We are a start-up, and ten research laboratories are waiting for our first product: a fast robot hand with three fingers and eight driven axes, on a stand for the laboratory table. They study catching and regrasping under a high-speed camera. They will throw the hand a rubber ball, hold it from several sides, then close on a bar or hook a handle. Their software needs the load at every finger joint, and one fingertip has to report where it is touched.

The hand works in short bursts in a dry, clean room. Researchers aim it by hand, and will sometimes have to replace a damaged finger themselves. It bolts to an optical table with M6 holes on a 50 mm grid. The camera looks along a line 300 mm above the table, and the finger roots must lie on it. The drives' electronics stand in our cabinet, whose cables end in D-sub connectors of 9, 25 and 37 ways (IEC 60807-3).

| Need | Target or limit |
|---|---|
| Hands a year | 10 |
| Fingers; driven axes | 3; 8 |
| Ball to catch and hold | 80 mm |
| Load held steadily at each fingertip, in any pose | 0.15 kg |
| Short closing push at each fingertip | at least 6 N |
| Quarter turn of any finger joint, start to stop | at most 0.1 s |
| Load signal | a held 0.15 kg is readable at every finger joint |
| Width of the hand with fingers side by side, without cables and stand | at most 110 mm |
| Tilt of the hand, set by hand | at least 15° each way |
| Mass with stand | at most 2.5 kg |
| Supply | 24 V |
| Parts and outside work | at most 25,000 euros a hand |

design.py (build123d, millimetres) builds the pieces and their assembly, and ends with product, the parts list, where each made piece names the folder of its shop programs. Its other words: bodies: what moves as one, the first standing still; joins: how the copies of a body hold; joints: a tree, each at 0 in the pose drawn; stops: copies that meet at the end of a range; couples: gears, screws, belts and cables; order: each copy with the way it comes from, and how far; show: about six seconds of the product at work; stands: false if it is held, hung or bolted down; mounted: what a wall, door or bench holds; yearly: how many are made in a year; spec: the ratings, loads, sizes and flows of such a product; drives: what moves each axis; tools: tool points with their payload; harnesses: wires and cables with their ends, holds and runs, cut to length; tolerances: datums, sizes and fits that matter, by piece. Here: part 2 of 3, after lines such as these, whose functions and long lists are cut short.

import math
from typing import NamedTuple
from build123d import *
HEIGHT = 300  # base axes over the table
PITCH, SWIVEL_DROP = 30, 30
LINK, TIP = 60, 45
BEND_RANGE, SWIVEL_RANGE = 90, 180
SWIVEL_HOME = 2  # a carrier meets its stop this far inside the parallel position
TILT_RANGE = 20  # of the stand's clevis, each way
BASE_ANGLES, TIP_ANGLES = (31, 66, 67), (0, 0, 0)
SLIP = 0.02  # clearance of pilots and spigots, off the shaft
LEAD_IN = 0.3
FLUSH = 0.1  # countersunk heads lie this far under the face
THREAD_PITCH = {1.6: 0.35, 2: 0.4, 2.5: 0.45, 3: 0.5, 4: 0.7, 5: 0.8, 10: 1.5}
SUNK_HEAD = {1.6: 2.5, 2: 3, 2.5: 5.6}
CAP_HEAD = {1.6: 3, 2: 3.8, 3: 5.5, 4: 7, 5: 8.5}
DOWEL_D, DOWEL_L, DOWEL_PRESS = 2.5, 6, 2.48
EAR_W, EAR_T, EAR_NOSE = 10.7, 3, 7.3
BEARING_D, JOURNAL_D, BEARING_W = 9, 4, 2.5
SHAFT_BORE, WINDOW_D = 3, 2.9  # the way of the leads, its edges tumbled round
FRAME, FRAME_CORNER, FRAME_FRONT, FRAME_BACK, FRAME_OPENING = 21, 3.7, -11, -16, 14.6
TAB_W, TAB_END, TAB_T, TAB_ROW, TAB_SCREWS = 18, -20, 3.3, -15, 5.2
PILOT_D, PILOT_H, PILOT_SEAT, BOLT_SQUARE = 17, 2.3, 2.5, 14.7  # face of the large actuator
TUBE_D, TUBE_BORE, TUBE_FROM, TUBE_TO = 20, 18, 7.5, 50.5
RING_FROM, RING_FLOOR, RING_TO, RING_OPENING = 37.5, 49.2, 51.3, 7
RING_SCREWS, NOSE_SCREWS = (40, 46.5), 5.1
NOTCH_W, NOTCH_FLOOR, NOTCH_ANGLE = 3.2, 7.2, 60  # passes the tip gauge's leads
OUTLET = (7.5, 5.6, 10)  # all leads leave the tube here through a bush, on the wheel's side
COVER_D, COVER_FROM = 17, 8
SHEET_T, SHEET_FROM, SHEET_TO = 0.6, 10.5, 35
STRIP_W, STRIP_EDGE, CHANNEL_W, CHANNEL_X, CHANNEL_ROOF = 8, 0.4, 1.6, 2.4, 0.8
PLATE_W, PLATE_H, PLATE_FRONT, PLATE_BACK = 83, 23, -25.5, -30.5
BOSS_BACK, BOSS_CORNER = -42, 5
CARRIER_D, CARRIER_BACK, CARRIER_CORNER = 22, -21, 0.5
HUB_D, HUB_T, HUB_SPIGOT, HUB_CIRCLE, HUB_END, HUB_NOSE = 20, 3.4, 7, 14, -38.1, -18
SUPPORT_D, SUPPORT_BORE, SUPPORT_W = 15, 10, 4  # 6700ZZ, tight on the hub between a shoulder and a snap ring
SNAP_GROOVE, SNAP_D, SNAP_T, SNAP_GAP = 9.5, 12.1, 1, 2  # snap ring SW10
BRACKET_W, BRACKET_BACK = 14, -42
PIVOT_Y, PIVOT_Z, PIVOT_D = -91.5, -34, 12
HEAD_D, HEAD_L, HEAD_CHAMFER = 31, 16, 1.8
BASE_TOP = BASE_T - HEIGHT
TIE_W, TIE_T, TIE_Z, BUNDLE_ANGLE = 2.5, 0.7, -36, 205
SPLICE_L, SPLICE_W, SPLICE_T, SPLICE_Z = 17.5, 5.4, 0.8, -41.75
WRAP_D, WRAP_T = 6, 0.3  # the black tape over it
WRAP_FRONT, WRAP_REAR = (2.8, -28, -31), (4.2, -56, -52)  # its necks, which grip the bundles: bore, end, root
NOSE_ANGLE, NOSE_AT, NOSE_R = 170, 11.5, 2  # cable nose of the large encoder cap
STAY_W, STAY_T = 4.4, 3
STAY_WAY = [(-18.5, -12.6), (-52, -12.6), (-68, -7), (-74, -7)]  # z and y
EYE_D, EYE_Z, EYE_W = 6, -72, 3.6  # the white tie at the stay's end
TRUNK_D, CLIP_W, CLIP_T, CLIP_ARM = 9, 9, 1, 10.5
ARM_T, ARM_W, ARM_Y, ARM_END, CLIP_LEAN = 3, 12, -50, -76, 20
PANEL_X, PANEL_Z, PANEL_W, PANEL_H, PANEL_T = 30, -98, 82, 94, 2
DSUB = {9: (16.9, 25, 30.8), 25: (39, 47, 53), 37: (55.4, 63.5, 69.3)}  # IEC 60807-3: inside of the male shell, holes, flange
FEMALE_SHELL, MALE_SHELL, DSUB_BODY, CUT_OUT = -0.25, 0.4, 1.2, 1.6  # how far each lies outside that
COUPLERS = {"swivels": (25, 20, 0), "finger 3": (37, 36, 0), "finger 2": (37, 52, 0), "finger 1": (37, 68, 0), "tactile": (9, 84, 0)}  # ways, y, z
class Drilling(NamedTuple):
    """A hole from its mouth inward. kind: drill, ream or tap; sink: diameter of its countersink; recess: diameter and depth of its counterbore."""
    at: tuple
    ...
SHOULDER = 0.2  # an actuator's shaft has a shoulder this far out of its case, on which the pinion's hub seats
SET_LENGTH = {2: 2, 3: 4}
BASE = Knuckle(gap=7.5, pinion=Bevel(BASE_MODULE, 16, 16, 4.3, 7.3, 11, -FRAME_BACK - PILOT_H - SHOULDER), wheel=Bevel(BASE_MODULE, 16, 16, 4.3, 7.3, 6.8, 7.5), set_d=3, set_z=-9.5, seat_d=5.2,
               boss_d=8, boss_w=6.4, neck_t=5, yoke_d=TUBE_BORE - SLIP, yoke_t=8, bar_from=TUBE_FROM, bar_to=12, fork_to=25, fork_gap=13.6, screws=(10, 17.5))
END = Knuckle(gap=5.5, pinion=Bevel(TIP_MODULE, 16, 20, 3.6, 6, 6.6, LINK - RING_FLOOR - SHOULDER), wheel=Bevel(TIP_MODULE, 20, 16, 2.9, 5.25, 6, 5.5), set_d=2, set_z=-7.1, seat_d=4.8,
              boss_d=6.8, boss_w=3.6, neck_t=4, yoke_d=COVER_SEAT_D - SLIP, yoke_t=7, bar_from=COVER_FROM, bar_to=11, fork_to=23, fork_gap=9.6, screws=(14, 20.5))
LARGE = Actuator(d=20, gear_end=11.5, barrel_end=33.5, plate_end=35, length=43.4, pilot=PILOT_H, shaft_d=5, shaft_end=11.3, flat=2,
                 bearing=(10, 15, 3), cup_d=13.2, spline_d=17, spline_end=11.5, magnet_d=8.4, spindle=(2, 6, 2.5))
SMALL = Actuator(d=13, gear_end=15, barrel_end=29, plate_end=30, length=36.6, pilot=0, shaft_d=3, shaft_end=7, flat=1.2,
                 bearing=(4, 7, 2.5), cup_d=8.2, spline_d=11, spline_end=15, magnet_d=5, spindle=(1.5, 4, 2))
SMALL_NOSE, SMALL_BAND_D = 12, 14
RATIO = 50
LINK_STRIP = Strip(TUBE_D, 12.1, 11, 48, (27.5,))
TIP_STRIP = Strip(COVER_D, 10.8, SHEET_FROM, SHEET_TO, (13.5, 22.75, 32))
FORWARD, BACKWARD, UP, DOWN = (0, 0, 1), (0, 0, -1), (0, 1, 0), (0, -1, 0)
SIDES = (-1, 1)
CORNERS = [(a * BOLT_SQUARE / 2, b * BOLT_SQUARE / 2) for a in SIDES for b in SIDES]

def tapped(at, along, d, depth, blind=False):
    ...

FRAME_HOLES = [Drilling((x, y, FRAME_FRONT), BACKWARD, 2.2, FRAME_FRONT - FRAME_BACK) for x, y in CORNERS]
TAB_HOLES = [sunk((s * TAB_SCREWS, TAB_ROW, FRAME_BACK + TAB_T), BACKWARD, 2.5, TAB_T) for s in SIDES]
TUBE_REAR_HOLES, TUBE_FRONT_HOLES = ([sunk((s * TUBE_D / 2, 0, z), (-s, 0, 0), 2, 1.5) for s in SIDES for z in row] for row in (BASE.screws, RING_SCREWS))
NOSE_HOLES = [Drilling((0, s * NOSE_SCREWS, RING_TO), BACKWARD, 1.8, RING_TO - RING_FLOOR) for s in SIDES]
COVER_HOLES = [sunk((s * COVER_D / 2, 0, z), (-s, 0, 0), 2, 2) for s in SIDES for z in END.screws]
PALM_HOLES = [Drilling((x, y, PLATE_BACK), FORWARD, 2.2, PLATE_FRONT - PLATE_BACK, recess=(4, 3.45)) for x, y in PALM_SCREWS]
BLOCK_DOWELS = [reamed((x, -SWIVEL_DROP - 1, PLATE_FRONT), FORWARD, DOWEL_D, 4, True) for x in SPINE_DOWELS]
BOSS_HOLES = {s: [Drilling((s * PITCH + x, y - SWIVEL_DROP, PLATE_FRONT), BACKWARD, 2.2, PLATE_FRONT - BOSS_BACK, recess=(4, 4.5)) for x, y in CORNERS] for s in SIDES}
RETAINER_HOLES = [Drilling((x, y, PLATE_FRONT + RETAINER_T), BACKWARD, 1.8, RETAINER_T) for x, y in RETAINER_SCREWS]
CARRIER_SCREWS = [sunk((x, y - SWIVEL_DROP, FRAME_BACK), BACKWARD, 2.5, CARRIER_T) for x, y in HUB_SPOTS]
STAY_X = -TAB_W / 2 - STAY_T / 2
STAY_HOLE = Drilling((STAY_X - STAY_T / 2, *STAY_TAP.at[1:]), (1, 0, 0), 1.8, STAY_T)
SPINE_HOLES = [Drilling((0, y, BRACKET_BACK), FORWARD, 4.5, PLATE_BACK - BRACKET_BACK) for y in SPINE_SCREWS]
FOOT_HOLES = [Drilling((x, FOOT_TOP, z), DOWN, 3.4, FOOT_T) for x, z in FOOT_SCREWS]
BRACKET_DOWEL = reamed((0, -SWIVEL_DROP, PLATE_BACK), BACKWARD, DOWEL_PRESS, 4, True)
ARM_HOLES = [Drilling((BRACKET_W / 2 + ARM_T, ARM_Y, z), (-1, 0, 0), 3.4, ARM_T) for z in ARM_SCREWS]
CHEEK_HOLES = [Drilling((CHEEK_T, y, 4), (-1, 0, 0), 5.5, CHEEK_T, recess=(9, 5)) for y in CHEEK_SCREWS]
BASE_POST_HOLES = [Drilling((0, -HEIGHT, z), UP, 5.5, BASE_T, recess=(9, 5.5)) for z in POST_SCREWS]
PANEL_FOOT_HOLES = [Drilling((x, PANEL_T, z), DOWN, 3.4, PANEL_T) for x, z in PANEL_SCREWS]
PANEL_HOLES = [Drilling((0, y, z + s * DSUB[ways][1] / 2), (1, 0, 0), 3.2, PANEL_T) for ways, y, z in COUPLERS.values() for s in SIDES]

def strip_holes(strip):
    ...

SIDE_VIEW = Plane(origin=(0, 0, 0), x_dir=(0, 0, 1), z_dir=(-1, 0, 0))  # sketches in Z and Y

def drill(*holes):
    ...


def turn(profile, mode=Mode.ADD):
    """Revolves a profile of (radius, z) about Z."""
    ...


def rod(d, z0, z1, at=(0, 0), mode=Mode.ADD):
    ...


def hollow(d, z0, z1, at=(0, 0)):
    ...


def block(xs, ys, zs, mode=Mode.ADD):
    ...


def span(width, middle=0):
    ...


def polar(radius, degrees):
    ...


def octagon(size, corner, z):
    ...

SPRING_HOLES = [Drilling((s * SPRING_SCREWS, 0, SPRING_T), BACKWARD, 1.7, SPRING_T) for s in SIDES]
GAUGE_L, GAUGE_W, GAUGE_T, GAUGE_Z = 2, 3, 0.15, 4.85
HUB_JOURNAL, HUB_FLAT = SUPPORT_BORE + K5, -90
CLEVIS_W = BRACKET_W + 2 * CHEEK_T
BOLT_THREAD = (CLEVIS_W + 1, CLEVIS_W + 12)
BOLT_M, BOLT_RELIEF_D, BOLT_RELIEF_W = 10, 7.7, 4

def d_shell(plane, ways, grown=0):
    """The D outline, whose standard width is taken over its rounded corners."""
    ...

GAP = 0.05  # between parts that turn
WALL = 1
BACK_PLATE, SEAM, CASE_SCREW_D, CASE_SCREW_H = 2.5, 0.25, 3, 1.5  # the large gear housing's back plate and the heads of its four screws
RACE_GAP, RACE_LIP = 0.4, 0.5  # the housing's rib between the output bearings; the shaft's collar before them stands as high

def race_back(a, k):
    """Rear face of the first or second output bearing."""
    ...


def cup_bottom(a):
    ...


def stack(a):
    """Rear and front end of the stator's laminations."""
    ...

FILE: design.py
def make_gear_housing(a):
    with BuildPart() as housing:
        if a is LARGE:
            extrude(octagon(FRAME - 2 * SEAM, FRAME_CORNER, -a.gear_end), a.gear_end)
            extrude(octagon(FRAME, FRAME_CORNER, -a.gear_end), BACK_PLATE)
            extrude(octagon(FRAME, FRAME_CORNER, 0), BACK_PLATE + SEAM - a.gear_end)
            for at in CORNERS:
                rod(CASE_SCREW_D, -a.gear_end - CASE_SCREW_H, -a.gear_end, at)
            with BuildSketch(Plane.XY.offset(-a.gear_end - CASE_SCREW_H)):
                with Locations(*CORNERS):
                    RegularPolygon(CASE_SCREW_D / 4, 6, major_radius=False)
            extrude(amount=0.6 * CASE_SCREW_H, mode=Mode.SUBTRACT)
            rod(PILOT_D - SLIP, 0, a.pilot)
        else:
            rod(a.d - SLIP, -SMALL_NOSE, 0)
            rod(SMALL_BAND_D, -a.gear_end, -SMALL_NOSE)
        chamfer(housing.edges().group_by(Axis.Z)[-1], LEAD_IN)
        hollow(a.bearing[1] - 2 * RACE_LIP, -a.gear_end, a.pilot)
        hollow(a.bearing[1], race_back(a, 1), a.pilot)
        hollow(a.bearing[1], -a.gear_end, race_back(a, 1) - RACE_GAP)
        hollow(a.cup_d + 1.4, -a.gear_end, race_back(a, 2))
        hollow(a.spline_d, -a.gear_end, 3 - a.spline_end)
        drill(*face_taps(a))
    return housing.part


def face_taps(a):
    if a is LARGE:
        return [tapped((x, y, 0), BACKWARD, 2, 5) for x, y in CORNERS]
    return [tapped((0, s * NOSE_SCREWS, 0), BACKWARD, 1.6, 3.6) for s in SIDES]


def make_race(bore, d, width):
    with BuildPart() as bearing:
        rod(d, 0, width)
        hollow(bore + GAP, 0, width)
    return bearing.part


def make_circular_spline(a):
    return make_race(a.cup_d + GAP, a.spline_d, 3)


def make_output_shaft(a):
    """Its collar takes the mesh's thrust into the front bearing; the rear one is bonded on under the pair's preload."""
    with BuildPart() as shaft:
        r, journal, seat = (a.shaft_d - SLIP / 2) / 2, a.bearing[0] / 2, a.pilot - RACE_GAP + GAP
        boss = min(journal, a.cup_d / 4)  # leaves the cup's bottom free to flex
        turn([(0, a.shaft_end), (r - LEAD_IN, a.shaft_end), (r, a.shaft_end - LEAD_IN), (r, a.pilot + SHOULDER), (journal + RACE_LIP, a.pilot + SHOULDER),
              (journal + RACE_LIP, seat), (journal, seat), (journal, race_back(a, 2)), (0, race_back(a, 2))])
        rod(2 * boss, cup_bottom(a), race_back(a, 2))
        block((a.flat, a.shaft_d), span(a.shaft_d), (a.pilot + SHOULDER, a.shaft_end), Mode.SUBTRACT)
    return shaft.part


def make_flexspline(a):
    with BuildPart() as cup:
        rod(a.cup_d, 0.3 - a.spline_end, cup_bottom(a))
        hollow(a.cup_d - 0.5, -a.spline_end, cup_bottom(a) - 0.5)
    return cup.part


def make_wave_generator(a):
    with BuildPart() as cam:
        with BuildSketch(Plane.XY.offset(0.5 - a.spline_end)):
            major = a.cup_d / 2 - 0.25 - GAP
            Ellipse(major, major * (1 - 2 / RATIO))
            Circle(a.spindle[0] / 2, mode=Mode.SUBTRACT)
        extrude(amount=2.2)
    return cam.part


def make_motor_barrel(a):
    with BuildPart() as barrel:
        rod(a.d, -a.barrel_end, -a.gear_end)
        hollow(a.d - 2 * WALL, -a.barrel_end, -a.gear_end - a.spindle[2])
        hollow(a.spindle[1], -a.barrel_end, -a.gear_end)
        if a is LARGE:
            for at in CORNERS:
                hollow(CASE_SCREW_D + 2 * SEAM, -a.gear_end - CASE_SCREW_H - SEAM, -a.gear_end, at)
    return barrel.part


def slots(a):
    """The six slots of the stator."""
    with BuildSketch(Plane.XY.offset(stack(a)[0]), mode=Mode.PRIVATE) as outline:
        Circle(0.39 * a.d - 0.4)
        Circle(a.magnet_d / 2 + 0.7, mode=Mode.SUBTRACT)
        with PolarLocations(0, 3):
            Rectangle(a.d, a.d / 10, mode=Mode.SUBTRACT)
    return outline.sketch


def make_stator(a):
    rear, front = stack(a)
    with BuildPart() as stator:
        rod(a.d - 2 * WALL, rear, front)
        hollow(a.magnet_d + 0.5, rear, front)
        extrude(slots(a), front - rear, mode=Mode.SUBTRACT)
    return stator.part


def make_winding(a):
    rear, front = stack(a)
    with BuildPart() as winding:
        extrude(slots(a), front - rear)
        for z in (rear - 1.4, front):
            rod(0.78 * a.d - 0.4, z, z + 1.4)
            hollow(a.magnet_d + 1, z, z + 1.4)
    return winding.part


def make_rotor(a):
    with BuildPart() as rotor:
        rod(a.spindle[0], -a.plate_end - 4.5, 2.7 - a.spline_end)
        rod(a.spindle[0] + 1, a.spindle[2] - a.plate_end + GAP, -a.gear_end - a.spindle[2] - GAP)
        rod(a.magnet_d, *stack(a))
    return rotor.part


def make_end_plate(a):
    with BuildPart() as plate:
        rod(a.d, -a.plate_end, -a.barrel_end)
        rod(a.d - 2 * WALL, -a.barrel_end, a.spindle[2] - a.plate_end)
        hollow(a.spindle[1], -a.plate_end, 0)
    return plate.part


def make_sensor_board(a):
    """Three Hall sensors and the encoder's head on a round board."""
    z = -a.plate_end - 0.8
    with BuildPart() as board:
        rod(a.d - 2 * WALL - 0.4, z, -a.plate_end)
        hollow(a.spindle[0] + 1, z, -a.plate_end)
        with BuildSketch(Plane.XY.offset(z)):
            with PolarLocations(a.d / 4, 3):
                Rectangle(1.3, 2)
            with Locations((-a.d / 4, 0)):
                Rectangle(a.d / 5, a.d / 5)
        extrude(amount=-1)
    return board.part


def make_code_disc(a):
    with BuildPart() as disc:
        rod(0.68 * a.d, -a.plate_end - 3.2, -a.plate_end - 2.2)
        rod(a.spindle[0] + 2, -a.plate_end - 4.5, -a.plate_end - 3.2)
        hollow(a.spindle[0], -a.length, 0)
    return disc.part


def make_encoder_cap(a):
    with BuildPart() as cap:
        with BuildSketch(Plane.XY.offset(-a.length)):
            if a is LARGE:
                add(teardrop(a.d / 2 + 0.2, NOSE_AT, NOSE_R), rotation=NOSE_ANGLE)
            else:
                Circle(a.d / 2)
        extrude(amount=a.length - a.plate_end)
        chamfer(cap.edges().group_by(Axis.Z)[0], LEAD_IN)
        hollow(a.d - 2 * WALL, WALL - a.length, -a.plate_end)
    return cap.part


# ---- Other bought parts
def teardrop(r, reach, small_r):
    """A circle and a smaller one at reach along X, joined by their tangents."""
    lean = math.degrees(math.acos((r - small_r) / reach))
    (x0, y0), (x1, y1) = polar(r, lean), polar(small_r, lean)
    with BuildSketch(mode=Mode.PRIVATE) as outline:
        with BuildLine():
            ThreePointArc((x0, y0), (-r, 0), (x0, -y0))
            Line((x0, -y0), (reach + x1, -y1))
            ThreePointArc((reach + x1, -y1), (reach + small_r, 0), (reach + x1, y1))
            Line((reach + x1, y1), (x0, y0))
        make_face()
    return outline.sketch


def cable_tie(r, reach, small_r, width, head, tail=None):
    """Drawn tight round two things, the smaller at +X."""
    with BuildPart() as tie:
        with BuildSketch():
            add(teardrop(r + TIE_T, reach, small_r + TIE_T))
            add(teardrop(r, reach, small_r), mode=Mode.SUBTRACT)
        extrude(amount=width / 2, both=True)
        block(*head, span(width + 1.6))
        if tail:
            block(*tail, span(width))
    return tie.part


def make_cable_tie():
    r = LARGE.d / 2
    return cable_tie(r, r + WRAP_D / 2, WRAP_D / 2, TIE_W, (span(2.9, r + WRAP_D + 1.55), span(3.6)))


def make_white_tie():
    r = EYE_D / 2
    return cable_tie(r, r + STAY_W / 2, math.hypot(STAY_W, STAY_T) / 2, EYE_W, (span(4.5, 0.5), span(4, -r - 2.2)), (span(TIE_T, -0.5), span(3, -r - 5.5)))


def make_splice_board():
    with BuildPart() as board:
        block(span(SPLICE_L), span(SPLICE_W), (0, SPLICE_T))
    return board.part


def make_splice_wrap():
    """Tape that is stretched on over the board and down onto the bundle at each end."""
    rear, front = ([(bore / 2, z) for z in zs] for bore, *zs in (WRAP_REAR, WRAP_FRONT))
    inside = [*rear, *((WRAP_D / 2 - WRAP_T, z) for z in span(SPLICE_L, SPLICE_Z)), *front[::-1]]
    with BuildPart() as wrap:
        turn([*inside, *((r + WRAP_T, z) for r, z in inside[::-1])])
    return wrap.part


def make_snap_ring():
    with BuildPart() as ring:
        rod(SNAP_D, 0, SNAP_T)
        hollow(SNAP_GROOVE, 0, SNAP_T)
        block((0, SNAP_D), span(SNAP_GAP), (0, SNAP_T), Mode.SUBTRACT)
    return ring.part


WASHER_D, WASHER_BORE, WASHER_T = 6, 3.2, 0.5  # ISO 7092, M3


def make_collet_washer():
    with BuildPart() as washer:
        rod(WASHER_D, 0, WASHER_T)
        hollow(WASHER_BORE, 0, WASHER_T)
    return washer.part


def make_trunk_clip():
    """A P-clip with its screw on X and its eye along Y."""
    with BuildPart() as clip:
        with BuildSketch(Plane.XZ):
            with Locations((-CLIP_T, (4 - CLIP_ARM) / 2)):
                Rectangle(2 * CLIP_T, CLIP_ARM + 4)
            with Locations((-TRUNK_D / 2 - CLIP_T, -CLIP_ARM)):
                Circle(TRUNK_D / 2 + CLIP_T)
                Circle(TRUNK_D / 2, mode=Mode.SUBTRACT)
        extrude(amount=CLIP_W / 2, both=True)
        drill(CLIP_HOLE)
    return clip.part


CLIP_HOLE = Drilling((-2 * CLIP_T, 0, 0), (1, 0, 0), 3.2, 2 * CLIP_T)
COUPLER_FLANGE, COUPLER_SHELL = 1, 6


def coupler_holes(ways):
    return [Drilling((-COUPLER_FLANGE, 0, s * DSUB[ways][1] / 2), (1, 0, 0), 3.1, COUPLER_FLANGE) for s in SIDES]


def male_shell(plane, ways):
    extrude(d_shell(plane, ways, MALE_SHELL), COUPLER_SHELL)
    extrude(d_shell(plane, ways), COUPLER_SHELL, mode=Mode.SUBTRACT)


def make_coupler(ways):
    with BuildPart() as coupler:
        with BuildSketch(SIDE_VIEW):
            RectangleRounded(DSUB[ways][2], 12.5, 1)
        extrude(amount=COUPLER_FLANGE)
        extrude(d_shell(SIDE_VIEW, ways, DSUB_BODY), -PANEL_T)
        extrude(d_shell(SIDE_VIEW.offset(COUPLER_FLANGE), ways, FEMALE_SHELL), COUPLER_SHELL)
        male_shell(SIDE_VIEW.offset(-PANEL_T - COUPLER_SHELL), ways)
        drill(*coupler_holes(ways))
    return coupler.part


HOOD_FRONT, HOOD_BACK, HOOD_T, HOOD_EAR = -COUPLER_FLANGE - COUPLER_SHELL, -42, 14, 2.5
HOOD_GRIP = {9: 1.9, 25: 4.6, 37: 4.6}  # the cable clamps as closed
JACK_STUD, JACK_BORE = 6, 4.8


def hood_holes(ways):
    return [hole._replace(at=(HOOD_FRONT - HOOD_EAR, *hole.at[1:]), d=3.2, depth=HOOD_EAR) for hole in coupler_holes(ways)]


def jack_hexagon():
    with BuildSketch(mode=Mode.PRIVATE) as outline:
        RegularPolygon(2.5, 6, major_radius=False, rotation=30)
    extrude(outline.sketch, COUPLER_SHELL)


def make_jack_nut():
    with BuildPart() as nut:
        jack_hexagon()
        hollow(3, 0, COUPLER_SHELL)
    return nut.part


def make_jack_post():
    with BuildPart() as post:
        jack_hexagon()
        turn([(0, 0), (1.5, 0), *shank(3, JACK_STUD)])
        hollow(3, COUPLER_SHELL - JACK_BORE, COUPLER_SHELL)
    return post.part


def make_plug(ways):
    """A D-sub plug in its hood, as it sits in a coupler."""
    half = DSUB[ways][2] / 2
    with BuildPart() as plug:
        with BuildSketch(Plane.XZ) as outline:
            ear, body = HOOD_FRONT - HOOD_EAR, half - 6.8
            side = [(HOOD_FRONT, half), (ear, half), (ear, body), (ear - 12, body), (HOOD_BACK + 7, 7), (HOOD_BACK, 7)]
            Polygon(*side, *((x, -z) for x, z in side[::-1]), align=None)
            fillet(outline.vertices(), 0.8)
        extrude(amount=HOOD_T / 2, both=True)
        chamfer(plug.faces().filter_by(Axis.Y).edges(), 0.5)
        with BuildSketch(Plane.XZ):
            side = [(ear, body - 1.5), (ear - 11.5, body - 1.5), (HOOD_BACK + 7, 5)]
            Polygon(*side, *((x, -z) for x, z in side[::-1]), align=None)
        extrude(amount=HOOD_T / 2 - 1.5, both=True, mode=Mode.SUBTRACT)
        drill(*hood_holes(ways), Drilling((HOOD_BACK, 0, 0), (1, 0, 0), HOOD_GRIP[ways], 8))
        male_shell(SIDE_VIEW.offset(COUPLER_FLANGE), ways)
    return plug.part


# Silicone bushes are squeezed by their holes and so close on the leads
BUSH_D, BUSH_BORE, BUSH_L, BUSH_X = 3.2, 1.2, 3, 2.5
BUNDLE_BORE, BUNDLE_BUSH_L, BUNDLE_BUSH_X = 2.1, 4.5, 8.75
LINER_BORE, LINER_FLARE, BASE_LINER_L = 2.8, 1, 16.5


def make_shaft_liner(length):
    """A sleeve in a cross shaft, from the mouth at z = 0; the leads turn in it and bend on its flared end."""
    r, wall = SHAFT_BORE / 2, (SHAFT_BORE - LINER_BORE) / 2
    with BuildPart() as liner:
        with BuildSketch(Plane.XZ):
            with Locations((r + LINER_FLARE, 0)):
                Circle(LINER_FLARE + wall)
                Circle(LINER_FLARE, mode=Mode.SUBTRACT)
                Rectangle(r, r, align=(Align.MAX, Align.MIN), mode=Mode.INTERSECT)
            with Locations((r, 0)):
                Rectangle(wall, length, align=Align.MAX)
        revolve(axis=Axis.Z)
    return liner.part


def make_lead_bush(bore, length):
    with BuildPart() as bush:
        rod(BUSH_D, *span(length))
        hollow(bore, *span(length))
    return bush.part


def make_inner_ring(bore, d, width):
    with BuildPart() as ring:
        rod(bore + 0.3 * (d - bore), 0, width)
        hollow(bore, 0, width)
        chamfer(ring.edges().filter_by(GeomType.CIRCLE).sort_by(SortBy.RADIUS)[:2], 0.15)
    return ring.part


def make_outer_ring(bore, d, width):
    # Balls, and shields if it has them, are one band with the ring
    with BuildPart() as ring:
        rod(d, 0, width)
        hollow(bore + 0.3 * (d - bore) + GAP, 0, width)
        for z in (0, width - 0.2):
            hollow(d - 0.28 * (d - bore), z, z + 0.2)
    return ring.part


def shank(d, length):
    return [(d / 2, 0.12 * d - length), (0.38 * d, -length), (0, -length)]


def hex_socket(across, top, depth):
    with BuildSketch(Plane.XY.offset(top), mode=Mode.PRIVATE) as outline:
        RegularPolygon(across / 2, 6, major_radius=False)
    extrude(outline.sketch, -depth, mode=Mode.SUBTRACT)


def cross_recess(d, top):
    for x, y in ((0.9 * d, 0.22 * d), (0.22 * d, 0.9 * d)):
        block(span(x), span(y), (top - 0.4, top), Mode.SUBTRACT)


def make_cap_screw(d, length):
    r = CAP_HEAD[d] / 2
    with BuildPart() as screw:
        turn([(0, d), (r - 0.08 * d, d), (r, 0.9 * d), (r, 0), (d / 2, 0), *shank(d, length)])
        hex_socket({1.6: 1.5, 2: 1.5, 3: 2.5, 4: 3, 5: 4}[d], d, 0.55 * d)
    return screw.part


def make_sunk_screw(d, length):
    r = SUNK_HEAD[d] / 2
    with BuildPart() as screw:
        turn([(0, 0), (r, 0), (d / 2, d / 2 - r), *shank(d, length)])
        if d > 2:
            hex_socket(0.6 * d, 0, 0.44 * d)
        else:
            cross_recess(d, 0)
    return screw.part


def make_pan_screw(d, length):
    with BuildPart() as screw:
        turn([(0, 0.55), (0.6 * d, 0.55), (0.75 * d, 0.3), (0.75 * d, 0), (d / 2, 0), *shank(d, length)])
        cross_recess(d, 0.55)
    return screw.part


def make_set_screw(d):
    with BuildPart() as screw:
        turn([(0, 0), (d / 2, 0), *shank(d, SET_LENGTH[d])])
        hex_socket({2: 0.9, 3: 1.5}[d], 0, 0.39 * SET_LENGTH[d])
    return screw.part


def make_dowel():
    with BuildPart() as dowel:
        rod(DOWEL_D, 0, DOWEL_L)
        chamfer(dowel.edges().filter_by(GeomType.CIRCLE), DOWEL_D / 10)
    return dowel.part


# ---- Where each copy stands, what it moves with, and the order of assembly
HAND = Pos(0, 0, HEIGHT) * Rot(90, 0, 0)
ACROSS = Rot(0, 90, 0)  # turns a piece's Z along a joint's axis
PLACES, PLUGS, BODIES = {}, {}, {"frame": []}
JOINS, JOINTS, STOPS, COUPLES, DRIVES = [], [], [], [], []


def spot(frame, *xyz):
    return [round(v, 3) for v in (frame * Pos(*xyz)).position]


def way(frame, *xyz):
    return [round(v, 6) for v in ((frame * Pos(*xyz)).position - frame.position).normalized()]


def put(piece, place, body="hand"):
    """Adds a copy of a piece and gives its name."""
    PLACES.setdefault(piece, []).append(place)
    name = f"{piece}-{len(PLACES[piece])}"
    BODIES.setdefault(body, []).append(name)
    return name


def step(names, frame, side, travel):
    return {"put": [names] if isinstance(names, str) else names, "from": way(frame, *side), "travel": travel}


def screws(piece, frame, holes, body="hand"):
    """A screw in each clearance hole, and a step for each side that they come from."""
    # The hand's screws and set screws get medium thread locker, which no join names
    sides = {}
    for hole in holes:
        out = -Vector(hole.along)
        seat = Vector(hole.at) - out * (FLUSH if hole.sink else hole.recess[1])
        sides.setdefault(tuple(out), []).append(put(piece, frame * Plane(seat, z_dir=out).location, body))
    return [step(names, frame, side, 30) for side, names in sides.items()]


def dowel(frame, at, pressed_in, side, body="hand"):
    """A dowel along Z, its middle at the joint face."""
    name = put("Dowel", frame * Pos(at) * Pos(0, 0, -DOWEL_L / 2), body)
    JOINS.append([name, pressed_in, "press"])
    return step(name, frame, side, 10)


def hinge(name, on, moves, frame, axis, limits=None, **more):
    JOINTS.append({"name": name, "type": "hinge", "on": on, "moves": moves, "at": spot(frame, 0, 0, 0), "axis": way(frame, *axis), **({"range": limits} if limits else {}), **more})


def stop(joint, at, *between):
    STOPS.append({"joint": joint, "at": at, "between": between})


# Each axis is homed at low current against its stop, and then backs off to the encoder's next index pulse:
# a carrier on the centre block's wing, a link on the palm pad, a fingertip on the ring flange's rim
RIM = Vector(TUBE_D / 2, LINK - RING_TO)
TIP_HOME = round(math.degrees(math.atan2(RIM.Y, RIM.X) + math.acos(COVER_D / 2 / RIM.length)), 1)


def fit_actuator(a, frame, flat_angle, axis, case, output, output_joint, gearing=1):
    """Places one actuator with its flat at flat_angle, lists its rotor and its drive, and gives its copies by kind."""
    size, rotor, turned = "Large" if a is LARGE else "Small", f"{axis} rotor", frame * Rot(0, 0, flat_angle)
    kinds = {kind: put(f"{size} {kind}", frame, case) for kind in ("gear housing", "motor barrel", "stator", "winding", "end plate", "sensor board", "encoder cap")}
    kinds["circular spline"] = put(f"{size} circular spline", frame * Pos(0, 0, -a.spline_end), case)
    for k, z in enumerate((-a.gear_end - a.spindle[2], -a.plate_end), 1):
        kinds[f"output bearing {k}"] = put(f"{size} output bearing", frame * Pos(0, 0, race_back(a, k)), case)
        kinds[f"rotor bearing {k}"] = put(f"{size} rotor bearing", frame * Pos(0, 0, z), case)
    kinds |= {kind: put(f"{size} {kind}", turned, output) for kind in ("output shaft", "flexspline")}
    kinds |= {kind: put(f"{size} {kind}", frame, rotor) for kind in ("wave generator", "rotor", "code disc")}
    hinge(rotor, case, rotor, frame, FORWARD)
    COUPLES.append({"follows": rotor, "drive": output_joint, "ratio": -RATIO, "between": [kinds["wave generator"], kinds["flexspline"]], "unit": True})
    rated, peak = (0.57, 1.71) if a is LARGE else (0.08, 0.245)  # rated is taken as a third of the peak
    DRIVES.append({"joint": axis, "by": [kinds["stator"], kinds["rotor"]], "rated": rated * gearing, "peak": peak * gearing, "speed": 1800 / gearing, "brake": False})
    return kinds


def fit_knuckle(joint, axis, frame, angle, flange_frame, fixed, moving, mouths):
    """One bending joint, from its flange to its yoke; mouths are the sides on which cables leave its shaft. Gives the steps, the actuator's copies and the gauge."""
    base = joint is BASE
    word, a, face = ("Base", LARGE, FRAME_BACK) if base else ("Tip", SMALL, RING_FLOOR - LINK)
    bent, geared = frame * Rot(-angle, 0, 0), f"{axis} pinion"
    gearing, tooth = joint.wheel.teeth / joint.pinion.teeth, 360 / joint.pinion.teeth
    meshed = tooth / 2 - angle * gearing
    flat_angle = meshed + tooth * round((90 - meshed) / tooth)  # the set screw looks toward the finger's back
    clocked = frame * Rot(0, 0, flat_angle)
    hinge(axis, fixed, moving, frame, (-1, 0, 0), [-(BEND_RANGE if base else TIP_HOME) - angle, BEND_RANGE - angle])
    hinge(geared, fixed, geared, frame, FORWARD)

    flange = put("Root flange" if base else "Ring flange", flange_frame, fixed)
    driver = put(f"{word} pinion", clocked, geared)
    driven = put(f"{word} wheel", bent * Rot(0, -90, 0), moving)
    COUPLES.append({"follows": geared, "drive": axis, "ratio": -gearing, "between": [driver, driven]})
    unit = fit_actuator(a, frame * Pos(0, 0, face), flat_angle, axis, fixed, geared, geared, gearing)
    member = put("Link yoke" if base else "Tip yoke", bent, moving)
    gauge = put("Strain gauge" if base else "Tip strain gauge", bent * Pos(0, 0, GAUGE_Z), moving)
    JOINS.append([gauge, member, "glue"])
    shaft = put(f"{word} shaft", bent * ACROSS, moving)
    # Wheel and yoke are tacked face to face on a splined mandrel, so that they go in as one. The shaft is then pressed through both,
    # against a sleeve that reaches the wheel through the empty seat, so that the ears take none of the force
    JOINS.extend([[driven, member, "glue"], [driven, shaft, "press"], [member, shaft, "press"]])
    sides = {s: frame * Rot(0, 90 * s, 0) * Pos(0, 0, joint.gap) for s in SIDES}
    rings = {s: [put("Joint bearing outer ring", seat, fixed), put("Joint bearing inner ring", seat, moving)] for s, seat in sides.items()}
    JOINS.extend([inner, shaft, "press"] for _, inner in rings.values())
    steps = [{"put": [flange]},
             step(list(unit.values()), frame, BACKWARD, 30),
             *screws("Cap screw M2x8" if base else "Pan screw M1.6x5", flange_frame, FRAME_HOLES if base else NOSE_HOLES, fixed),
             step(driver, frame, FORWARD, 25),
             step(put(f"Set screw M{joint.set_d}", clocked * Pos(a.flat + SET_LENGTH[joint.set_d], 0, joint.set_z) * ACROSS, geared), clocked, (1, 0, 0), 15),
             {"group": f"{axis} yoke", "steps": [{"put": [member]}, step(gauge, bent, (-1, 0, 0), 10), step(driven, bent, (1, 0, 0), 10)]},
             step(f"@{axis} yoke", frame, FORWARD, 20),
             {"group": f"{axis} shaft", "steps": [{"put": [shaft]}, step(rings[-1], sides[-1], FORWARD, 10)]},  # this bearing pilots the shaft in its ear
             step(f"@{axis} shaft", frame, (-1, 0, 0), 25),
             step(rings[1], sides[1], FORWARD, 10)]
    for s in SIDES[::-1]:
        cover = sides[s] * Pos(0, 0, EAR_T)
        steps += [step(put("Mesh shim", sides[s] * Pos(0, 0, BEARING_W), fixed), cover, FORWARD, 10),
                  step(put("Spring plate", cover, fixed), cover, FORWARD, 10), *screws("Pan screw M1.6x3", cover, SPRING_HOLES, fixed)]
    for s in mouths:
        liner = put("Base shaft liner" if base else "Shaft liner", sides[s] * Pos(0, 0, EAR_T), moving)
        JOINS.append([liner, shaft, "press"])
        steps.append(step(liner, sides[s], FORWARD, 10))
    return steps, unit, gauge


class Finger(NamedTuple):
    root: Location
    link: Location
    tip: Location
    base_unit: dict
    tip_unit: dict
    base_gauge: str
    tip_gauge: str
    bushes: list
    steps: list

def fit_finger(n):
    """Finger n as a module, built aside."""
    root = HAND * Pos((n - 2) * PITCH, 0, 0)
    link = root * Rot(-BASE_ANGLES[n - 1], 0, 0)
    tip = link * Pos(0, 0, LINK) * Rot(-TIP_ANGLES[n - 1], 0, 0)
    on_link, on_tip = f"link {n}", f"fingertip {n}"
    steps, base_unit, base_gauge = fit_knuckle(BASE, f"base {n}", root, BASE_ANGLES[n - 1], root, ROOT_BODY[n], on_link, (-1,))
    tip_steps, tip_unit, tip_gauge = fit_knuckle(END, f"tip {n}", link * Pos(0, 0, LINK), TIP_ANGLES[n - 1], link, on_link, on_tip, SIDES if n == 1 else (1,))
    bush, tube, cover = put("Lead bush", tip * Pos(BUSH_X, 0, 0) * ACROSS, on_tip), put("Link tube", link, on_link), put("Fingertip cover", tip, on_tip)
    JOINS.append([bush, f"Tip shaft-{n}", "press"])
    next(s for s in tip_steps if s.get("group") == f"tip {n} shaft")["steps"].append(step(bush, tip, (1, 0, 0), 15))
    stop(f"base {n}", -BEND_RANGE - BASE_ANGLES[n - 1], tube, "Palm pad-1")
    stop(f"tip {n}", -TIP_HOME - TIP_ANGLES[n - 1], cover, f"Ring flange-{n}")
    tip_steps += [step(tube, link, BACKWARD, 45),
                  *screws("Cover screw M2x3", link, TUBE_FRONT_HOLES, on_link),
                  step(cover, tip, FORWARD, 20),
                  *screws("Cover screw M2x3.5", tip, COVER_HOLES, on_tip),
                  step(put("Tip strip", tip, on_tip), tip, UP, 10),
                  *screws("Strip screw M1.6x4", tip, strip_holes(TIP_STRIP), on_tip)]
    if n == 1:
        tip_steps.append({"put": [put("Tactile sheet", tip, on_tip)], "in_place": "wound"})
        JOINS.append(["Tactile sheet-1", cover, "glue"])
    # The leads are threaded, bare ends first, out of the tube's outlet and through the base shaft; the two bushes are then pushed home along them.
    bushes = [put("Bundle bush", link * Pos(at) * ACROSS, on_link) for at in (OUTLET, (BUNDLE_BUSH_X, 0, 0))]
    splice = root * Pos(SPLICE_AT)
    board = put("Splice board", splice * Plane((0, 0, SPLICE_Z), x_dir=FORWARD, z_dir=(*polar(1, BUNDLE_ANGLE), 0)).offset(-SPLICE_T / 2).location, ROOT_BODY[n])
    wrap = put("Splice wrap", splice, ROOT_BODY[n])
    JOINS.extend([[bushes[0], tube, "press"], [bushes[1], f"Base shaft-{n}", "press"], [wrap, board, "tie"]])
    steps += [{"group": f"link and tip {n}", "steps": tip_steps},
              step(f"@link and tip {n}", link, FORWARD, 20),
              *screws("Cover screw M2x3", link, TUBE_REAR_HOLES, on_link),
              step(bushes, link, (1, 0, 0), 10),
              {"group": f"splice {n}", "steps": [{"put": [board]}, {"put": [wrap], "in_place": "wound"}]},
              step(f"@splice {n}", root, (*polar(1, BUNDLE_ANGLE), 0), 10),
              fit_tie("Cable tie", root, TIE_Z, BUNDLE_ANGLE, [base_unit["motor barrel"], wrap], ROOT_BODY[n]),
              step(put("Link strip", link, on_link), link, UP, 10),
              *screws("Strip screw M1.6x4", link, strip_holes(LINK_STRIP), on_link)]
    return Finger(root, link, tip, base_unit, tip_unit, base_gauge, tip_gauge, bushes, steps)


def fit_swivel(n):
    """The drive under outer finger n. Gives the steps and the actuator's copies."""
    s, body, axis = n - 2, ROOT_BODY[n], f"swivel {n}"
    root = HAND * Pos(s * PITCH, 0, 0)
    frame = root * Pos(0, -SWIVEL_DROP, 0)
    hinge(axis, "hand", body, frame, FORWARD, sorted([s * SWIVEL_HOME, -s * SWIVEL_RANGE]))
    seat = frame * Pos(0, 0, PLATE_FRONT - SUPPORT_W)
    rings = [put("Swivel bearing outer ring", seat), put("Swivel bearing inner ring", seat, body)]
    unit = fit_actuator(LARGE, frame * Pos(0, 0, BOSS_BACK), HUB_FLAT, axis, "hand", body, axis)
    hub, carrier = put("Swivel hub", frame, body), put("Carrier", root, body)
    outward = frame * Rot(0, 0, 90 - 90 * s)
    retainer, snap = put("Bearing retainer", outward), put("Snap ring", seat * Pos(0, 0, -SNAP_T), body)
    collet, nose = put("Hub collet", frame * Rot(0, 0, HUB_FLAT), body), frame * Pos(0, 0, HUB_NOSE)
    JOINS.extend([[rings[1], hub, "press"], [collet, unit["output shaft"], "clamp"]])
    stop(axis, s * SWIVEL_HOME, carrier, "Centre block-1")
    # The actuator is screwed tight with a centring sleeve between its shaft and the bearing's seat, which lines them up within 0.02.
    # Hub, retainer, bearing and slack collet slide in as one, and out again to bare the actuator's screws.
    # The collet is tightened last, with the hub drawn forward against the retainer.
    return [step(list(unit.values()), frame, BACKWARD, 20),
            *screws("Cap screw M2x16", HAND, BOSS_HOLES[s]),
            {"group": f"{axis} hub", "steps": [{"put": [hub]}, dowel(frame, (0, -HUB_CIRCLE / 2, CARRIER_BACK), hub, FORWARD, body),
                                               *(step(part, frame, BACKWARD, 25) for part in (retainer, rings, snap, collet))]},
            step(f"@{axis} hub", frame, FORWARD, 20),
            *screws("Retainer screw M1.6x4", outward, RETAINER_HOLES),
            step(put("Collet washer", nose, body), frame, FORWARD, 10),
            step(put("Collet screw", nose * Pos(0, 0, WASHER_T), body), frame, FORWARD, 20),
            {"group": f"{axis} carrier", "steps": [{"put": [carrier]}, dowel(root, (0, TAB_ROW, FRAME_BACK - 0.4), carrier, FORWARD, body),
                                                   step(put("Cable stay", root, body), root, (-1, 0, 0), 10), *screws("Cap screw M1.6x6", root, [STAY_HOLE], body)]},
            {"put": [f"@{axis} carrier"], "path": [[0, -8, 0], [0, 0, 60]]},
            *screws("Sunk screw M2.5x8", root, CARRIER_SCREWS, body)], unit


def fit_stand():
    steps = [{"put": [put("Post", HAND, "frame")]}]
    for s in SIDES:
        side = HAND * Pos(s * BRACKET_W / 2, 0, PIVOT_Z) * Rot(0, 90 - 90 * s, 0)
        steps += [step(put("Cheek", side, "frame"), side, (1, 0, 0), 20), *screws("Cap screw M5x12", side, CHEEK_HOLES, "frame")]
    steps += [step(put("Base plate", HAND, "frame"), HAND, DOWN, 20), *screws("Cap screw M5x12", HAND, BASE_POST_HOLES, "frame"),
              step(put("Head block", HAND), HAND, UP, 45),
              step(put("Clevis bolt", PIVOT * Pos(-CLEVIS_W / 2, 0, 0) * ACROSS, "frame"), HAND, (-1, 0, 0), 50),
              step(put("Clevis nut", PIVOT * Pos(CLEVIS_W / 2, 0, 0) * Rot(0, -90, 0), "frame"), HAND, (1, 0, 0), 20)]
    panel = [{"put": [put("Connector panel", PANEL, "frame")]}]
    for name, (ways, y, z) in COUPLERS.items():
        place = PANEL * Pos(0, y, z)
        PLUGS[name] = put(f"Coupler {ways} way", place, "frame"), put(f"Plug {ways} way", place, "frame"), place
        panel += [step(PLUGS[name][0], place, (-1, 0, 0), 15), *screws("Jack post", place, coupler_holes(ways), "frame")]
    panel.append(step([put("Jack nut", PANEL * Pos(PANEL_T, *hole.at[1:]) * ACROSS, "frame") for hole in PANEL_HOLES], PANEL, (1, 0, 0), 15))
    return steps + [{"group": "panel", "steps": panel}, step("@panel", HAND, UP, 20), *screws("Cap screw M3x10", PANEL, PANEL_FOOT_HOLES, "frame")]


def fit_tie(piece, frame, z, angle, tied, body):
    name = put(piece, frame * Pos(0, 0, z) * Rot(0, 0, angle), body)
    JOINS.extend([name, other, "tie"] for other in tied)
    return {"put": [name], "in_place": "tied"}


# The hand is aimed by hand. The clevis nut then draws the cheeks onto the head block with 5 kN, which holds 13 N m.
PIVOT = HAND * Pos(0, PIVOT_Y, PIVOT_Z)
hinge("tilt", "frame", "hand", PIVOT, (1, 0, 0), [-TILT_RANGE, TILT_RANGE], holds_by=["Cheek-2", "Head block-1"])
for s in SIDES:
    stop("tilt", s * TILT_RANGE, "Head block-1", "Post-1")
SPLICE_AT = polar((LARGE.d + WRAP_D) / 2, BUNDLE_ANGLE)
ROOT_BODY = {1: "root 1", 2: "hand", 3: "root 3"}
PANEL = HAND * Pos(PANEL_X, BASE_TOP, PANEL_Z)
CLIP = HAND * Pos(BRACKET_W / 2, ARM_Y, ARM_END) * Rot(-CLIP_LEAN, 0, 0)
SWIVELS = {n: fit_swivel(n) for n in (1, 3)}
FINGERS = {n: fit_finger(n) for n in (1, 2, 3)}
EYE = (STAY_X, STAY_WAY[-1][1] + (STAY_W + EYE_D) / 2)
STAY_TIES = {n: fit_tie("White tie", FINGERS[n].root * Pos(EYE), EYE_Z, -90, [f"Cable stay-{k}"], ROOT_BODY[n]) for k, n in enumerate(SWIVELS, 1)}
ARM_STEPS = screws("Cap screw M3x10", HAND, ARM_HOLES)

ORDER = [{"group": "stand", "steps": fit_stand()}, {"put": ["@stand"]},
         step(put("Bracket", HAND), HAND, UP, 20), *screws("Cap screw M3x10", HAND, FOOT_HOLES),
         dowel(HAND, BRACKET_DOWEL.at, "Bracket-1", FORWARD),
         {"group": "palm", "steps": [{"put": [put("Rear plate", HAND)]}, *SWIVELS[1][0], *SWIVELS[3][0],
                                     *(dowel(HAND, hole.at, "Rear plate-1", FORWARD) for hole in BLOCK_DOWELS),
                                     step(put("Centre block", HAND), HAND, FORWARD, 20),
                                     dowel(HAND, (0, TAB_ROW, FRAME_BACK - 0.4), "Centre block-1", FORWARD)]},
         step("@palm", HAND, FORWARD, 30), *screws("Cap screw M4x25", HAND, SPINE_HOLES),
         step(put("Cable arm", HAND), HAND, (1, 0, 0), 10), *ARM_STEPS]
for n, finger in FINGERS.items():
    ORDER += [{"group": f"finger {n}", "steps": finger.steps},
              {"put": [f"@finger {n}"], "path": [[0, -4, 0], [0, 0, 150]]},
              *screws("Sunk screw M2.5x8", finger.root, TAB_HOLES, ROOT_BODY[n])]
ORDER += [step(put("Palm plate", HAND), HAND, FORWARD, 20), *screws("Cap screw M2x16", HAND, PALM_HOLES), step(put("Palm pad", HAND), HAND, FORWARD, 20),
          *STAY_TIES.values(),
          step(put("Trunk clip", CLIP), CLIP, (-1, 0, 0), 15),  # it is sprung open round the trunk
          *screws("Cap screw M3x5", CLIP, [CLIP_HOLE])]
for name, (_, plug, place) in PLUGS.items():
    ORDER += [step(plug, place, (-1, 0, 0), 15), *screws("Cap screw M3x6", place, hood_holes(COUPLERS[name][0]), "frame")]
JOINS.append(["Palm pad-1", "Palm plate-1", "glue"])

# ---- Wiring
# Rails, all from the control cabinet through the couplers on the panel:
#   24 V, 6.2 A steady and 19 A for 0.1 s: eight fused three-phase drivers that limit the current; the cabinet's stop button cuts this rail.
#   5 V, 0.35 A: encoders and Hall sensors.
#   2.5 V, 0.05 A: the six gauge bridges. The tactile sheet takes 5 V, 5 mA. Their amplifiers are in the cabinet.
# There are no brakes and no fans. In the loom every signal runs in a screened cable, whose screen has a pin of its own and is earthed in the cabinet;
# a motor's three phases are twisted together and take the far end of each plug. An earth wire bonds the hand's frame.
# On the finger only the gauges' millivolts are screened; the rest are loose fine wires, which bear the joints' bends and twist.
# Each finger's own harness (tip actuator, both gauges, tactile sheet) is soldered to the splice board beside its base actuator,
# and is unsoldered there at its full length to change a part. A finger comes off with its own branch of the loom and its plug.
# The loom takes these and the five large actuators to the panel: one plug for each finger, one for both swivels and one for the sheet.
PHASES = {"U": "brown", "V": "black", "W": "grey"}
FEEDBACK = {"5V": "red", "GND": "black", "A": "green", "B": "yellow", "Z": "white", "HU": "brown", "HV": "blue", "HW": "orange"}
BRIDGE = {"EXC": "red", "OUT": "white", "RET": "black"}
SCREEN = {"SCREEN": "grey"}
TACTILE = {"X1": "red", "X2": "black", "Y1": "white", "Y2": "blue"}
SPLICE_NETS = {"phases": ("tip", [*PHASES]), "encoder": ("tip", [*FEEDBACK, "SCREEN"]), "base gauge": ("base gauge", [*BRIDGE, "SCREEN"]),
               "tip gauge": ("tip gauge", [*BRIDGE, "SCREEN"]), "sheet": ("sheet", [*TACTILE, "SCREEN"])}
SPLICE_PINS = {"phases": 1, "encoder": 5, "base gauge": 14, "tip gauge": 18, "sheet": 22}  # the first pin of each
FINGER_PINS = {"base phases": 1, "base encoder": 6, "base gauge": 16, "phases": 20, "encoder": 24, "tip gauge": 34}
SWIVEL_PINS, EARTH_PIN = {1: (1, 5), 3: (14, 17)}, 4


class Harness:
    def __init__(self, name, after):
        self.name, self.after = name, after
        self.ends, self.holds, self.runs, self.wires, self.cables = {}, {}, [], [], []

    def end(self, name, copy, by, frame, at, out, **more):
        self.ends[name] = {"on": copy, "by": by, "at": spot(frame, *at), "out": way(frame, *out), **more}

    def hold(self, name, frame, at, along, **how):
        self.holds[name] = {**how, "at": spot(frame, *at), "along": way(frame, *along)}

    def run(self, start, length, end, frame=HAND, points=(), **how):
        self.runs.append({"via": [start, length, *(spot(frame, *p) for p in points), end], **how})

    def phases(self, axis, start, end, awg, amps):
        """start and end are each an end's name and its first pin."""
        for k, (net, colour) in enumerate(PHASES.items()):
            self.wires.append([net_name(axis, net), f"{start[0]}.{start[1] + k}", f"{end[0]}.{end[1] + k}", f"AWG{awg} flex {colour}", amps])

    def screened(self, unit, colours, start, end, awg, d, jacket="black"):
        """A fine-stranded screened cable; the screen takes the pin after the cores."""
        self.cables.append({"kind": f"{len(colours)}xAWG{awg} screened robot cable, {jacket}", "d": d, "from": start[0], "to": end[0],
                            "cores": cores(unit, colours | SCREEN, start, end)})

    def bared(self, unit, colours, start, end, awg):
        """The cores of a screened cable beyond its jacket."""
        self.wires += [[net, f"{start[0]}.{a}", f"{end[0]}.{b}", f"AWG{awg} PTFE {colour}", amps] for net, a, b, colour, amps in cores(unit, colours, start, end)]

    def fine(self, unit, colours, start, end):
        """Loose fine-stranded wires with a PFA wall of 0.1."""
        self.cables += [{"kind": f"1xAWG36 flex PFA lead, {core[3]}", "d": 0.35, "from": start[0], "to": end[0], "cores": [core]} for core in cores(unit, colours, start, end)]


def net_name(unit, net):
    """unit may be a pair, where the net has another name at each end."""
    return ">".join(f"{name} {net}" for name in ([unit] if isinstance(unit, str) else unit)).upper().replace(" ", "_")


def cores(unit, colours, start, end):
    return [[net_name(unit, net), str(start[1] + k), str(end[1] + k), colour, {"5V": 0.04, "GND": 0.04, "SCREEN": 0}.get(net, 0.005)] for k, (net, colour) in enumerate(colours.items())]


def finger_harness(n, f):
    h, splice = Harness(f"Finger {n}", f"@splice {n}"), {kind: ("splice", pin) for kind, pin in SPLICE_PINS.items()}
    h.ends["splice"] = {"board": f"Splice board-{n}", "ref": "J1", "out": way(f.root, *FORWARD), "after": f"Splice board-{n}"}
    h.end("motor", f.tip_unit["encoder cap"], "lead", f.link, (-0.8, 5.2, RING_FLOOR - SMALL.length), (0.5, 0, -1), pitch=0)
    h.phases("tip", ("motor", 1), splice["phases"], 32, 0.4)
    h.fine("tip", FEEDBACK, ("motor", 4), splice["encoder"])
    for word, gauge, frame, joint, out in (("base", f.base_gauge, f.link, BASE, (-0.6, 0.55, 0.6)), ("tip", f.tip_gauge, f.tip, END, (-0.6, 0.3, -0.8))):
        # The tabs are soldered while the yoke is still loose.
        h.end(f"{word} gauge", gauge, "solder", frame, (-joint.boss_w / 2 - GAUGE_T, 0, GAUGE_Z), out, row=way(frame, *UP), pitch=0.7, after=gauge)
    h.screened("base gauge", BRIDGE, ("base gauge", 1), splice["base gauge"], 42, 0.55)
    # The tip gauge's jacket ends at the bush in the shaft, so that only its cores turn into the window, in a soft sleeve.
    h.ends["jacket"] = {"on": f"Lead bush-{n}", "by": "strip", "at": spot(f.tip, BUSH_X - 2, 0, 0), "along": way(f.tip, 1, 0, 0)}
    h.screened("tip gauge", BRIDGE, ("jacket", 1), splice["tip gauge"], 42, 0.55)
    h.bared("tip gauge", BRIDGE, ("tip gauge", 1), ("jacket", 1), 42)

    notch = polar(NOTCH_FLOOR + 0.9, NOTCH_ANGLE)
    h.hold("tip shaft", f.tip, (BUSH_X, 0, 0), (1, 0, 0), by=f"Lead bush-{n}")
    h.hold("notch", f.link, (*notch, RING_TO - 3), BACKWARD, by="glue", on=f"Ring flange-{n}", after=f"@tip {n} shaft")
    h.hold("yoke", f.link, (3.5, *OUTLET[1:]), (1, 0, 0))
    h.run("tip gauge", 8.7, "jacket", f.tip, [(-3.8, 0.9, 2), (-2, -0.2, -0.5)], cover="white sleeve")
    h.run("jacket", 2, "tip shaft")
    h.run("tip shaft", 30, "notch", f.link, [(8, 0, 60), (10.8, 0.4, 59.6), (12.3, 3.2, 57.8), (9.5, 6.4, 56), (5, 6.7, 53.8)])
    h.run("notch", 42, "yoke", f.link, [(*notch, RING_FROM), (1.2, 7.2, 31), (-1.5, 7.1, 26), (-2.2, 7.2, 16), (-0.3, 6.6, 11.6)])
    h.run("motor", 5.3, "yoke")
    h.run("base gauge", 14, "yoke", f.link, [(-5, 2.6, 7.4), (-3.8, 4.8, 9), (0, 5.6, 9.6)])

    # Two bushes grip the bundle on the link, so that its loop round the ear never flexes. It then runs through the whole
    # base shaft, where its wires fill a third of the liner, and twists along that and the bow behind it.
    h.hold("outlet", f.link, OUTLET, (1, 0, 0), by=f.bushes[0])
    h.hold("base shaft", f.link, (BUNDLE_BUSH_X, 0, 0), (-1, 0, 0), by=f.bushes[1])
    h.hold("bow", f.root, (-14.5, -3, -16), (0.2, -0.2, -1))
    h.hold("wrap", f.root, (*SPLICE_AT, WRAP_FRONT[1] - 1), BACKWARD, by=f"Splice wrap-{n}")
    h.run("yoke", 4, "outlet")
    h.run("outlet", 19.5, "base shaft", f.link, [(12.5, 4.8, 8.6), (14.8, 2.5, 4.5), (13.2, 0.6, 1)])
    h.run("base shaft", 38.7, "bow", f.root, [(0, 0, 0), (-10, 0, 0), (-13.6, -0.2, -1.5), (-15.6, -1.2, -7)])
    h.run("bow", 13.7, "wrap", cover="sleeve")
    h.run("wrap", 12, "splice")
    if n == 1:
        # From the sheet's tabs through the whole tip shaft, under the link's strip, and outside past the base joint.
        channel = (-CHANNEL_X, LINK_STRIP.top - CHANNEL_ROOF - 0.75)
        h.end("sheet", "Tactile sheet-1", "solder", f.tip, (*polar((COVER_D + SHEET_T) / 2 + 0.2, -15), SHEET_FROM), (0.5, 0, -1), pitch=0)
        h.fine("sheet", TACTILE, ("sheet", 1), splice["sheet"])
        h.hold("sheet bush", f.tip, (BUSH_X, 0, 0), (-1, 0, 0), by=f"Lead bush-{n}")
        h.hold("strip front", f.link, (*channel, LINK_STRIP.end - 4), BACKWARD, by="Link strip-1")
        h.hold("strip rear", f.link, (*channel, LINK_STRIP.start + 4), BACKWARD, by="Link strip-1")
        h.run("sheet", 20, "sheet bush", f.tip, [(12, -1.2, 4.5), (11, -0.3, 0.9), (8, 0, 0)])
        h.run("sheet bush", 38, "strip front", f.link, [(-8.5, 0, 60), (-11, 0.6, 59.6), (-12, 4.5, 57.5), (-8, 9, 54), (-3, 10.5, 50.5)])
        h.run("strip front", 29, "strip rear", cover="white sleeve")
        h.run("strip rear", 60, "wrap", f.root, [(-4, 12.9, 1), (-12, 8.5, 0), (-16, 3, -1.5), (-16, 2, -10), (-12.5, -2.5, -22)])
    return h


LOOPS = {1: (104, [(-38, -8, -90), (-22, -18, -106), (-6, -28, -96)]),
         2: (72, [(-11, -2, -86), (-3, -20, -96)]),
         3: (105, [(20, -8, -92), (19, -22, -112), (6, -32, -98)])}
SWIVEL_LEADS = {1: (72, [(-36, -28, -95), (-10, -33, -94)]), 3: (52, [(15, -28, -96), (5, -33, -94)])}
TAILS = {"swivels": 119, "finger 3": 102, "finger 2": 86, "finger 1": 69}


def loom():
    h = Harness("Loom", "Palm pad-1")

    def large_actuator(axis, unit, frame, plug, phase_pin, encoder_pin):
        h.end(axis, unit["encoder cap"], "lead", frame, (*polar(NOSE_AT, NOSE_ANGLE), -LARGE.length), BACKWARD, pitch=0)
        h.phases(axis, (axis, 1), (plug, phase_pin), 28, 1)
        h.screened(axis, FEEDBACK, (axis, 4), (plug, encoder_pin), 34, 1.5)

    for name, (coupler, plug, place) in PLUGS.items():
        h.end(f"{name} plug", coupler, f"D-sub {COUPLERS[name][0]}", place, (HOOD_FRONT - HOOD_EAR, 0, 0), (-1, 0, 0), drawn=plug, row=way(place, *FORWARD), fitted_in_place=True,
              keyed="by size; the plugs of fingers 1, 2 and 3 lack pin 4, 5 and 23 in turn, and that hole of the coupler is blanked")
        h.hold(f"{name} hood", place, (HOOD_BACK + 3, 0, 0), (1, 0, 0), by=plug)
        h.run(f"{name} hood", 29, f"{name} plug")
    h.hold("clip", CLIP, (-TRUNK_D / 2 - CLIP_T, 0, -CLIP_ARM), DOWN, by="Trunk clip-1")
    h.hold("fan", HAND, (-48, -178, -98), DOWN)
    h.run("clip", 155, "fan", HAND, [(-3, -85, -76), (-22, -120, -82)], cover="sleeve")
    for name, length in TAILS.items():
        h.run("fan", length, f"{name} hood", PLUGS[name][2], [(-72, 12, 0)], cover="sleeve")

    for n, f in FINGERS.items():
        splice, jackets, wrap, plug, cap = f"splice {n}", f"jackets {n}", f"wrap {n}", f"finger {n} plug", f"cap {n}"
        large_actuator(f"base {n}", f.base_unit, f.root * Pos(0, 0, FRAME_BACK), plug, FINGER_PINS["base phases"], FINGER_PINS["base encoder"])
        h.ends[splice] = {"board": f"Splice board-{n}", "ref": "J2", "out": way(f.root, *BACKWARD), "after": f"Splice board-{n}"}
        # The jackets end in the wrap's neck; cores and drain wires fan out from there over the board.
        h.ends[jackets] = {"on": f"Splice wrap-{n}", "by": "strip", "at": spot(f.root, *SPLICE_AT, WRAP_REAR[2]), "along": way(f.root, *BACKWARD)}
        h.phases(("tip", f"tip {n}"), (splice, SPLICE_PINS["phases"]), (plug, FINGER_PINS["phases"]), 30, 0.4)
        for kind, colours, d in (("encoder", FEEDBACK, 1.5), ("base gauge", BRIDGE, 1.1), ("tip gauge", BRIDGE, 1.1)):
            unit, pin = SPLICE_NETS[kind][0], SPLICE_PINS[kind]
            h.screened(f"{unit} {n}", colours, (jackets, pin), (plug, FINGER_PINS[kind]), 34, d)
            h.bared((unit, f"{unit} {n}"), colours | SCREEN, (splice, pin), (jackets, pin), 34)
        h.hold(wrap, f.root, (*SPLICE_AT, WRAP_REAR[1] + 2), BACKWARD, by=f"Splice wrap-{n}")
        h.hold(cap, f.root, (*EYE, EYE_Z - 1), BACKWARD, **({"by": STAY_TIES[n]["put"][0]} if n in STAY_TIES else {}))
        h.run(splice, 10, jackets)
        h.run(jackets, 2, wrap)
        h.run(wrap, 19.6, cap, cover="sleeve")
        h.run(f"base {n}", 14.55 if n in STAY_TIES else 14.4, cap)
        h.run(cap, LOOPS[n][0], "clip", HAND, LOOPS[n][1], cover="spiral")
    h.screened("sheet", TACTILE, ("jackets 1", SPLICE_PINS["sheet"]), ("tactile plug", 1), 32, 1.6, "grey")
    h.bared("sheet", TACTILE | SCREEN, *((end, SPLICE_PINS["sheet"]) for end in ("splice 1", "jackets 1")), 32)
    h.run("cap 1", 312, "tactile hood", HAND, [(-50, -8, -90), (-80, -70, -110), (-80, -165, -110), (-50, -203, -101)])

    for n, (_, unit) in SWIVELS.items():
        large_actuator(f"swivel {n}", unit, HAND * Pos((n - 2) * PITCH, -SWIVEL_DROP, BOSS_BACK), "swivels plug", *SWIVEL_PINS[n])
        h.run(f"swivel {n}", SWIVEL_LEADS[n][0], "clip", HAND, SWIVEL_LEADS[n][1], cover="sleeve")
    h.end("earth", ARM_STEPS[0]["put"][1], "ring M3", HAND, ARM_HOLES[1].at, (0, 1, -1), row=way(HAND, 1, 0, 0))  # on a spot that is masked from the anodising
    h.wires.append(["FRAME", "earth.1", f"swivels plug.{EARTH_PIN}", "AWG24 flex green-yellow", 0])
    h.run("earth", 70, "clip", HAND, [(8, -33, -62), (4, -30, -82)])
    return h


HARNESSES = [vars(h) for h in (*(finger_harness(n, f) for n, f in FINGERS.items()), loom())]

# ---- Pieces
BLACK, WHITE, BRIGHT, GEAR_GREY = "#121214 anodised", "#dcdce4 plastic", "stainless steel", "blackened steel"
AL_6061, AL_7075, AL_5052 = "aluminium 6061-T6", "aluminium 7075-T6", "aluminium 5052-H32"
STAINLESS, SHAFT_STEEL, GEAR_STEEL, ACETAL = "stainless steel 303", "stainless steel 420", "case-hardening steel 16MnCr5", "acetal (POM)"
MADE = {
    "Root flange": (AL_7075, BLACK), "Ring flange": (AL_7075, BLACK), "Link yoke": (AL_7075, BLACK), "Tip yoke": (AL_7075, BLACK),
    "Base pinion": (GEAR_STEEL, GEAR_GREY), "Base wheel": (GEAR_STEEL, GEAR_GREY), "Tip pinion": (GEAR_STEEL, GEAR_GREY), "Tip wheel": (GEAR_STEEL, GEAR_GREY),
    "Base shaft": (SHAFT_STEEL, BRIGHT), "Tip shaft": (SHAFT_STEEL, BRIGHT), "Spring plate": ("spring steel", "blackened steel"),
    "Link tube": (AL_6061, BLACK), "Fingertip cover": (AL_6061, BLACK), "Link strip": (AL_6061, BLACK), "Tip strip": (AL_6061, BLACK),
    "Palm plate": (AL_7075, "aluminium"), "Palm pad": ("rubber", "#26262a rubber"), "Centre block": (AL_6061, BLACK), "Rear plate": (AL_6061, BLACK),
    "Carrier": (AL_7075, BLACK), "Swivel hub": (SHAFT_STEEL, BRIGHT), "Bracket": (AL_6061, BLACK), "Cable arm": (AL_5052, BLACK),
    "Head block": (AL_6061, BLACK), "Post": (AL_6061, BLACK), "Cheek": (AL_6061, "aluminium"), "Clevis bolt": (STAINLESS, BRIGHT), "Clevis nut": (STAINLESS, BRIGHT),
    "Base plate": (AL_6061, "aluminium"), "Connector panel": (AL_5052, "aluminium"), "Cable stay": (ACETAL, WHITE),
    "Hub collet": (SHAFT_STEEL, BRIGHT), "Bearing retainer": ("spring steel", "blackened steel"), "Splice board": ("FR4", "green plastic"),
}
UNITS = {"Large": (LARGE, "servo actuator 20 x 45.7: brushless motor 24 V, strain wave reducer 50:1, encoder 150 ppr with index, 1.71 N m, output shaft for 330 N radial at 11 from the face"),
         "Small": (SMALL, "servo actuator 14 x 36.6: brushless motor 24 V, strain wave reducer 50:1, encoder 100 ppr with index, 0.245 N m, output shaft for 70 N radial at 6.5 from the face")}
UNIT_PARTS = {  # finish, then grams in the large unit (60 in all) and in the small one (25)
    "gear housing": ("aluminium", 13.5, 7), "output bearing": ("steel", 0.8, 0.3), "output shaft": ("steel", 2.8, 0.9), "flexspline": ("steel", 1, 0.5),
    "circular spline": ("steel", 2, 0.9), "wave generator": ("steel", 1.7, 0.6), "motor barrel": ("#8c7c60 paint", 12, 4.8), "stator": ("steel", 11.4, 3.1),
    "winding": ("copper", 4.6, 1.6), "rotor": ("steel", 5.6, 1.6), "rotor bearing": ("steel", 0.3, 0.2), "end plate": ("aluminium", 1.4, 1.2),
    "sensor board": ("green plastic", 0.4, 0.4), "code disc": ("blackened steel", 0.4, 0.6), "encoder cap": ("black plastic", 1, 0.8),
}


def miniature_screw(head, d, length, finish):
    start = (d - SUNK_HEAD[d]) / 2 if head == "countersunk" else 0
    return {"bought": f"JCIS 10-70 {head} screw M{d}x{length}", "material": "steel", "finish": finish,
            "threads": [{"male": True, "d": d, "pitch": THREAD_PITCH[d], "from": [0, 0, start], "to": [0, 0, -length]}]}


PIECES = {name: {"folder": name.lower().replace(" ", "_"), "material": material, "finish": finish} for name, (material, finish) in MADE.items()}
PIECES["Clevis bolt"]["threads"] = [{"male": True, "d": BOLT_M, "pitch": THREAD_PITCH[BOLT_M], "from": [0, 0, BOLT_THREAD[0]], "to": [0, 0, BOLT_THREAD[1]]}]
PIECES["Clevis nut"]["threads"] = [{"male": False, "d": BOLT_M, "pitch": THREAD_PITCH[BOLT_M], "from": [0, 0, 0], "to": [0, 0, -HEAD_L]}]
for k, (size, (actuator, sold_as)) in enumerate(UNITS.items()):
    PIECES |= {f"{size} {kind}": {"bought": sold_as, "finish": finish, "grams": grams[k]} for kind, (finish, *grams) in UNIT_PARTS.items()}
    PIECES[f"{size} gear housing"]["threads"] = [{"male": False, "d": h.d, "pitch": THREAD_PITCH[h.d], "from": h.at, "to": [*h.at[:2], -h.depth]} for h in face_taps(actuator)]
JOINT_BEARING = "open ball bearing 4x9x2.5, full complement of 12 balls of 1.588, C0 340 N"
